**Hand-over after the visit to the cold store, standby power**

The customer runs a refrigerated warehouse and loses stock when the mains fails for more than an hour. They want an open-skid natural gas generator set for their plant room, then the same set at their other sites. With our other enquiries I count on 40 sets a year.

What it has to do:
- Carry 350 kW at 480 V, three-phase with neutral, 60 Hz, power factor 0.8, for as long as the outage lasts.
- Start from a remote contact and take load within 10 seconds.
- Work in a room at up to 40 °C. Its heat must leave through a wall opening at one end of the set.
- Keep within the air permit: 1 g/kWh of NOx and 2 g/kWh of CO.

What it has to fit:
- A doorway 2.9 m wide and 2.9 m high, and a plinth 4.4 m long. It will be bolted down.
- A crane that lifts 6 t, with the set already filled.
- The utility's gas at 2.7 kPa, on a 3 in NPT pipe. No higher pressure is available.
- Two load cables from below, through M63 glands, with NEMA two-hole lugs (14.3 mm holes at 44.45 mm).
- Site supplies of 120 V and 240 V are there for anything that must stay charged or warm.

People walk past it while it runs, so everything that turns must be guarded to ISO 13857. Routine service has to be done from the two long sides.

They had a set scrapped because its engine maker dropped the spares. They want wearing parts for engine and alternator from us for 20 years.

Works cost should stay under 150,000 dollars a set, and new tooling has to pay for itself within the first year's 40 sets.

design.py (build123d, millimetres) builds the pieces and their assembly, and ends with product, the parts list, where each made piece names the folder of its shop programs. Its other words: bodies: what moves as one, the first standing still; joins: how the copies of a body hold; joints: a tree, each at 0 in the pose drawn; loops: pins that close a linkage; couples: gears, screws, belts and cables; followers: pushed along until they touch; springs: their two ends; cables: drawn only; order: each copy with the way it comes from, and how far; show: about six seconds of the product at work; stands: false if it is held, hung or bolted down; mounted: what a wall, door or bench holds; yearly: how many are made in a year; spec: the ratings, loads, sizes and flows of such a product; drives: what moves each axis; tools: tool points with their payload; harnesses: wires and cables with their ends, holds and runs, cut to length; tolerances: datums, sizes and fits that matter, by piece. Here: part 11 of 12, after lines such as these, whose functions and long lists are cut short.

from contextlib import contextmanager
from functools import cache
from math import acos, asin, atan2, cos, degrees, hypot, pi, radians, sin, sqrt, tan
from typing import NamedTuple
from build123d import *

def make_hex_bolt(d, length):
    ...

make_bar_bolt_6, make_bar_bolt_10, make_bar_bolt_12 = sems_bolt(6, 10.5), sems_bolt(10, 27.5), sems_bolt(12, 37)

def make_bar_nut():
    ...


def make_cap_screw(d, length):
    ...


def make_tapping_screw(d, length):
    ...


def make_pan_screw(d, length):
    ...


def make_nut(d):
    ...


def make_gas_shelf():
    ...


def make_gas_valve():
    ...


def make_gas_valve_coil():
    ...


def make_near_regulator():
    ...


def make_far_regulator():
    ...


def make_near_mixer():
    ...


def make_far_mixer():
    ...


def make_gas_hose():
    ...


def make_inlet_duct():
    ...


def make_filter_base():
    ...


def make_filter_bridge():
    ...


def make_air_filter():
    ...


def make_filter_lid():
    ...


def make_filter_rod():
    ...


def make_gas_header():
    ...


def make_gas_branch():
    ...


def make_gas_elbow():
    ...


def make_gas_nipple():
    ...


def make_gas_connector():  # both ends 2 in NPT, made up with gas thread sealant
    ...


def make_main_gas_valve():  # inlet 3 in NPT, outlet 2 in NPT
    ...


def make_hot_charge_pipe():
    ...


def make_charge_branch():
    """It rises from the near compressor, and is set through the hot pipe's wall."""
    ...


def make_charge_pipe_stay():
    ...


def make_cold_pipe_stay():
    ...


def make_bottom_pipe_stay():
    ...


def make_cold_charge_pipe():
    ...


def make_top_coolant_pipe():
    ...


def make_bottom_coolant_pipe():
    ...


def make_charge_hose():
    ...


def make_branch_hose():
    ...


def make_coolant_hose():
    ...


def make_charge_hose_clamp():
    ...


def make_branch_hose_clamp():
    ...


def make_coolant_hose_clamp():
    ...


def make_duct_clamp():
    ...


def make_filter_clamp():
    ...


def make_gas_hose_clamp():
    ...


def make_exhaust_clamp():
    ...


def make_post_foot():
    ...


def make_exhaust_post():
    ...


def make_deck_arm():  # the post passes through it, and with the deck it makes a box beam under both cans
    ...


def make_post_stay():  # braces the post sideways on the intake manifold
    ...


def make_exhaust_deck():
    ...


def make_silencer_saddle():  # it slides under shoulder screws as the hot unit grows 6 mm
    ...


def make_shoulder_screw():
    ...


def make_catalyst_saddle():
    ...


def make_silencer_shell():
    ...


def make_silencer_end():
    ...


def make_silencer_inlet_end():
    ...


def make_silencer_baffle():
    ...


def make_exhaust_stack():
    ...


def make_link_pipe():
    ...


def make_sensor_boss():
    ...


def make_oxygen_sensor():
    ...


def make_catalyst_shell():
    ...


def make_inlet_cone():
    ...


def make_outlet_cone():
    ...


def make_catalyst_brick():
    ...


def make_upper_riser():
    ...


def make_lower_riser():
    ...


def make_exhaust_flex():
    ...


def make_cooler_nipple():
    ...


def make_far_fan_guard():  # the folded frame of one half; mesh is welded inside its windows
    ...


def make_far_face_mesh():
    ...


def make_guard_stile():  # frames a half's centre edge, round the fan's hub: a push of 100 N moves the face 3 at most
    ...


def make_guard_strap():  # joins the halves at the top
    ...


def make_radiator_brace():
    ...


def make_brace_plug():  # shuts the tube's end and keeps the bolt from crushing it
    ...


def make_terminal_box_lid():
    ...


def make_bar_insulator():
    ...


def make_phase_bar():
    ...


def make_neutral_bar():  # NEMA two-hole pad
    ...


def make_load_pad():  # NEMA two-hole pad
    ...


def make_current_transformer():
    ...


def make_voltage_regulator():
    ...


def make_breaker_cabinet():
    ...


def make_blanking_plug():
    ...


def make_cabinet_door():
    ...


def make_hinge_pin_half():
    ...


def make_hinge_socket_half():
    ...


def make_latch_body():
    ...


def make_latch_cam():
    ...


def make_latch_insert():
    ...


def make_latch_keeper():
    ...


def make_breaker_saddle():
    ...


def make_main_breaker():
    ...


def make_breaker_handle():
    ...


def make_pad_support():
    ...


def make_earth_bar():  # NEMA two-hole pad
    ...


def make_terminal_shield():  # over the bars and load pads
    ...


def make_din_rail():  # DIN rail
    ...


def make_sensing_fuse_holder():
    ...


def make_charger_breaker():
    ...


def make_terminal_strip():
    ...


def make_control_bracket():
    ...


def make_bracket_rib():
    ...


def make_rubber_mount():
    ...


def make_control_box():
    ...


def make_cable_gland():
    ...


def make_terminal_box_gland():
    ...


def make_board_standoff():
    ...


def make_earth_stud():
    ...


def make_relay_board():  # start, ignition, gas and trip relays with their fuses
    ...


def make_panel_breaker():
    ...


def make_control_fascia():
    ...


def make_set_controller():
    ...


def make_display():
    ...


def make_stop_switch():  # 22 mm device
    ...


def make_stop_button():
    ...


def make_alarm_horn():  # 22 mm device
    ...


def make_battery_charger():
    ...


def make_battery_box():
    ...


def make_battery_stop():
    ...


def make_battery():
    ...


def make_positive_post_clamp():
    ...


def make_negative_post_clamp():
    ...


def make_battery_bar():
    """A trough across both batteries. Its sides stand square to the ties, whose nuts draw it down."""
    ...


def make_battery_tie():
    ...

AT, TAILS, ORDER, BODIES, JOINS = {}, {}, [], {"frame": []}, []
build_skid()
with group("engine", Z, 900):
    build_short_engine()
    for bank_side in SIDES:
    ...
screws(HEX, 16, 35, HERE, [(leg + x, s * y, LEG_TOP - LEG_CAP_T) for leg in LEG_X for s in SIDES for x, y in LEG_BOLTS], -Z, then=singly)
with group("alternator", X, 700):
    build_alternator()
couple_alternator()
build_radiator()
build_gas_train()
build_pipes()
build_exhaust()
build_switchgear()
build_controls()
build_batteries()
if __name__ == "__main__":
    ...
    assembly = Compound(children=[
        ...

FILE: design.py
        *[place * make_radiator_brace() for place in AT["Radiator brace"]],  # Radiator brace
        *[place * make_brace_plug() for place in AT["Brace plug"]],  # Brace plug
        *[place * make_hex_bolt(10, 70) for place in AT["Hex bolt M10x70"]],  # Hex bolt M10x70
        *[place * make_hex_bolt(10, 45) for place in AT["Hex bolt M10x45"]],  # Hex bolt M10x45
        *[place * make_nut(10) for place in AT["Nut M10"]],  # Nut M10
        *[place * make_far_fan_guard() for place in AT["Far fan guard"]],  # Far fan guard
        *[place * make_far_face_mesh() for place in AT["Far face mesh"]],  # Far face mesh
        *[place * make_guard_stile() for place in AT["Guard stile"]],  # Guard stile
        *[place * make_guard_strap() for place in AT["Guard strap"]],  # Guard strap
        *[place * make_inlet_duct() for place in AT["Inlet duct"]],  # Inlet duct
        *[place * make_near_mixer() for place in AT["Near mixer"]],  # Near mixer
        *[place * make_gas_shelf() for place in AT["Gas shelf"]],  # Gas shelf
        *[place * make_hex_bolt(8, 20) for place in AT["Hex bolt M8x20"]],  # Hex bolt M8x20
        *[place * make_duct_clamp() for place in AT["Duct clamp"]],  # Duct clamp
        *[place * make_filter_base() for place in AT["Filter base"]],  # Filter base
        *[place * make_filter_bridge() for place in AT["Filter bridge"]],  # Filter bridge
        *[place * make_filter_clamp() for place in AT["Filter clamp"]],  # Filter clamp
        *[place * make_filter_rod() for place in AT["Filter rod"]],  # Filter rod
        *[place * make_air_filter() for place in AT["Air filter"]],  # Air filter
        *[place * make_filter_lid() for place in AT["Filter lid"]],  # Filter lid
        *[place * make_nut(8) for place in AT["Nut M8"]],  # Nut M8
        *[place * make_far_mixer() for place in AT["Far mixer"]],  # Far mixer
        *[place * make_gas_header() for place in AT["Gas header"]],  # Gas header
        *[place * make_gas_branch() for place in AT["Gas branch"]],  # Gas branch
        *[place * make_gas_elbow() for place in AT["Gas elbow"]],  # Gas elbow
        *[place * make_gas_nipple() for place in AT["Gas nipple"]],  # Gas nipple
        *[place * make_gas_valve() for place in AT["Gas valve"]],  # Gas valve
        *[place * make_gas_valve_coil() for place in AT["Gas valve coil"]],  # Gas valve coil
        *[place * make_near_regulator() for place in AT["Near regulator"]],  # Near regulator
        *[place * make_gas_hose() for place in AT["Gas hose"]],  # Gas hose
        *[place * make_far_regulator() for place in AT["Far regulator"]],  # Far regulator
        *[place * make_gas_hose_clamp() for place in AT["Gas hose clamp"]],  # Gas hose clamp
        *[place * make_gas_connector() for place in AT["Gas connector"]],  # Gas connector
        *[place * make_main_gas_valve() for place in AT["Main gas valve"]],  # Main gas valve
        *[place * make_coolant_hose() for place in AT["Coolant hose"]],  # Coolant hose
        *[place * make_bottom_coolant_pipe() for place in AT["Bottom coolant pipe"]],  # Bottom coolant pipe
        *[place * make_cooler_nipple() for place in AT["Cooler nipple"]],  # Cooler nipple
        *[place * make_bottom_pipe_stay() for place in AT["Bottom pipe stay"]],  # Bottom pipe stay
        *[place * make_coolant_hose_clamp() for place in AT["Coolant hose clamp"]],  # Coolant hose clamp
        *[place * make_charge_hose() for place in AT["Charge hose"]],  # Charge hose
        *[place * make_cold_charge_pipe() for place in AT["Cold charge pipe"]],  # Cold charge pipe
        *[place * make_cold_pipe_stay() for place in AT["Cold pipe stay"]],  # Cold pipe stay
        *[place * make_charge_hose_clamp() for place in AT["Charge hose clamp"]],  # Charge hose clamp
        *[place * make_top_coolant_pipe() for place in AT["Top coolant pipe"]],  # Top coolant pipe
        *[place * make_branch_hose() for place in AT["Branch hose"]],  # Branch hose
        *[place * make_hot_charge_pipe() for place in AT["Hot charge pipe"]],  # Hot charge pipe
        *[place * make_charge_pipe_stay() for place in AT["Charge pipe stay"]],  # Charge pipe stay
        *[place * make_charge_branch() for place in AT["Charge branch"]],  # Charge branch
        *[place * make_branch_hose_clamp() for place in AT["Branch hose clamp"]],  # Branch hose clamp
        *[place * make_exhaust_deck() for place in AT["Exhaust deck"]],  # Exhaust deck
        *[place * make_exhaust_post() for place in AT["Exhaust post"]],  # Exhaust post
        *[place * make_post_foot() for place in AT["Post foot"]],  # Post foot
        *[place * make_deck_arm() for place in AT["Deck arm"]],  # Deck arm
        *[place * make_post_stay() for place in AT["Post stay"]],  # Post stay
        *[place * make_catalyst_shell() for place in AT["Catalyst shell"]],  # Catalyst shell
        *[place * make_catalyst_brick() for place in AT["Catalyst brick"]],  # Catalyst brick
        *[place * make_inlet_cone() for place in AT["Inlet cone"]],  # Inlet cone
        *[place * make_outlet_cone() for place in AT["Outlet cone"]],  # Outlet cone
        *[place * make_link_pipe() for place in AT["Link pipe"]],  # Link pipe
        *[place * make_sensor_boss() for place in AT["Sensor boss"]],  # Sensor boss
        *[place * make_silencer_shell() for place in AT["Silencer shell"]],  # Silencer shell
        *[place * make_silencer_baffle() for place in AT["Silencer baffle"]],  # Silencer baffle
        *[place * make_silencer_end() for place in AT["Silencer end"]],  # Silencer end
        *[place * make_silencer_inlet_end() for place in AT["Silencer inlet end"]],  # Silencer inlet end
        *[place * make_exhaust_stack() for place in AT["Exhaust stack"]],  # Exhaust stack
        *[place * make_silencer_saddle() for place in AT["Silencer saddle"]],  # Silencer saddle
        *[place * make_catalyst_saddle() for place in AT["Catalyst saddle"]],  # Catalyst saddle
        *[place * make_oxygen_sensor() for place in AT["Oxygen sensor"]],  # Oxygen sensor
        *[place * make_exhaust_flex() for place in AT["Exhaust flex"]],  # Exhaust flex
        *[place * make_upper_riser() for place in AT["Upper riser"]],  # Upper riser
        *[place * make_lower_riser() for place in AT["Lower riser"]],  # Lower riser
        *[place * make_exhaust_clamp() for place in AT["Exhaust clamp"]],  # Exhaust clamp
        *[place * make_shoulder_screw() for place in AT["Shoulder screw"]],  # Shoulder screw
        *[place * make_breaker_cabinet() for place in AT["Breaker cabinet"]],  # Breaker cabinet
        *[place * make_breaker_saddle() for place in AT["Breaker saddle"]],  # Breaker saddle
        *[place * make_latch_keeper() for place in AT["Latch keeper"]],  # Latch keeper
        *[place * make_hinge_pin_half() for place in AT["Hinge pin half"]],  # Hinge pin half
        *[place * make_blanking_plug() for place in AT["Blanking plug"]],  # Blanking plug
        *[place * make_earth_bar() for place in AT["Earth bar"]],  # Earth bar
        *[place * make_din_rail() for place in AT["DIN rail"]],  # DIN rail
        *[place * make_terminal_strip() for place in AT["Terminal strip"]],  # Terminal strip
        *[place * make_charger_breaker() for place in AT["Charger breaker"]],  # Charger breaker
        *[place * make_sensing_fuse_holder() for place in AT["Sensing fuse holder"]],  # Sensing fuse holder
        *[place * make_hex_bolt(10, 20) for place in AT["Hex bolt M10x20"]],  # Hex bolt M10x20
        *[place * make_main_breaker() for place in AT["Main breaker"]],  # Main breaker
        *[place * make_breaker_handle() for place in AT["Breaker handle"]],  # Breaker handle
        *[place * make_cap_screw(6, 40) for place in AT["Cap screw M6x40"]],  # Cap screw M6x40
        *[place * make_bar_insulator() for place in AT["Bar insulator"]],  # Bar insulator
        *[place * make_voltage_regulator() for place in AT["Voltage regulator"]],  # Voltage regulator
        *[place * make_phase_bar() for place in AT["Phase bar"]],  # Phase bar
        *[place * make_current_transformer() for place in AT["Current transformer"]],  # Current transformer
        *[place * make_neutral_bar() for place in AT["Neutral bar"]],  # Neutral bar
        *[place * make_bar_bolt_12() for place in AT["Bar bolt M12"]],  # Bar bolt M12
        *[place * make_bar_nut() for place in AT["Bar nut M12"]],  # Bar nut M12
        *[place * make_pad_support() for place in AT["Pad support"]],  # Pad support
        *[place * make_load_pad() for place in AT["Load pad"]],  # Load pad
        *[place * make_bar_bolt_10() for place in AT["Bar bolt M10"]],  # Bar bolt M10
        *[place * make_terminal_shield() for place in AT["Terminal shield"]],  # Terminal shield
        *[place * make_cabinet_door() for place in AT["Cabinet door"]],  # Cabinet door
        *[place * make_hinge_socket_half() for place in AT["Hinge socket half"]],  # Hinge socket half
        *[place * make_latch_body() for place in AT["Latch body"]],  # Latch body
        *[place * make_latch_insert() for place in AT["Latch insert"]],  # Latch insert
        *[place * make_latch_cam() for place in AT["Latch cam"]],  # Latch cam
        *[place * make_control_bracket() for place in AT["Control bracket"]],  # Control bracket
        *[place * make_bracket_rib() for place in AT["Bracket rib"]],  # Bracket rib
        *[place * make_terminal_box_gland() for place in AT["Terminal box gland"]],  # Terminal box gland
        *[place * make_battery_charger() for place in AT["Battery charger"]],  # Battery charger
        *[place * make_rubber_mount() for place in AT["Rubber mount"]],  # Rubber mount
        *[place * make_control_box() for place in AT["Control box"]],  # Control box
        *[place * make_cable_gland() for place in AT["Cable gland"]],  # Cable gland
        *[place * make_board_standoff() for place in AT["Board standoff"]],  # Board standoff
        *[place * make_earth_stud() for place in AT["Earth stud"]],  # Earth stud
        *[place * make_relay_board() for place in AT["Relay board"]],  # Relay board
        *[place * make_pan_screw(4, 8) for place in AT["Pan screw M4x8"]],  # Pan screw M4x8
        *[place * make_nut(6) for place in AT["Nut M6"]],  # Nut M6
        *[place * make_terminal_box_lid() for place in AT["Terminal box lid"]],  # Terminal box lid
        *[place * make_control_fascia() for place in AT["Control fascia"]],  # Control fascia
        *[place * make_set_controller() for place in AT["Set controller"]],  # Set controller
        *[place * make_display() for place in AT["Display"]],  # Display

        *[place * make_alarm_horn() for place in AT["Alarm horn"]],  # Alarm horn
        *[place * make_panel_breaker() for place in AT["Panel breaker"]],  # Panel breaker
        *[place * make_stop_switch() for place in AT["Stop switch"]],  # Stop switch
        *[place * make_stop_button() for place in AT["Stop button"]],  # Stop button
        *[place * make_tapping_screw(6.3, 16) for place in AT["Tapping screw 6.3x16"]],  # Tapping screw 6.3x16
        *[place * make_battery_box() for place in AT["Battery box"]],  # Battery box
        *[place * make_battery_stop() for place in AT["Battery stop"]],  # Battery stop
        *[place * make_battery() for place in AT["Battery"]],  # Battery
        *[place * make_positive_post_clamp() for place in AT["Positive post clamp"]],  # Positive post clamp
        *[place * make_negative_post_clamp() for place in AT["Negative post clamp"]],  # Negative post clamp
        *[place * make_battery_bar() for place in AT["Battery bar"]],  # Battery bar
        *[place * make_battery_tie() for place in AT["Battery tie"]],  # Battery tie
    ])

product = {
    "name": "Open-skid natural gas generator set, 400 kW",
    "yearly": 40,
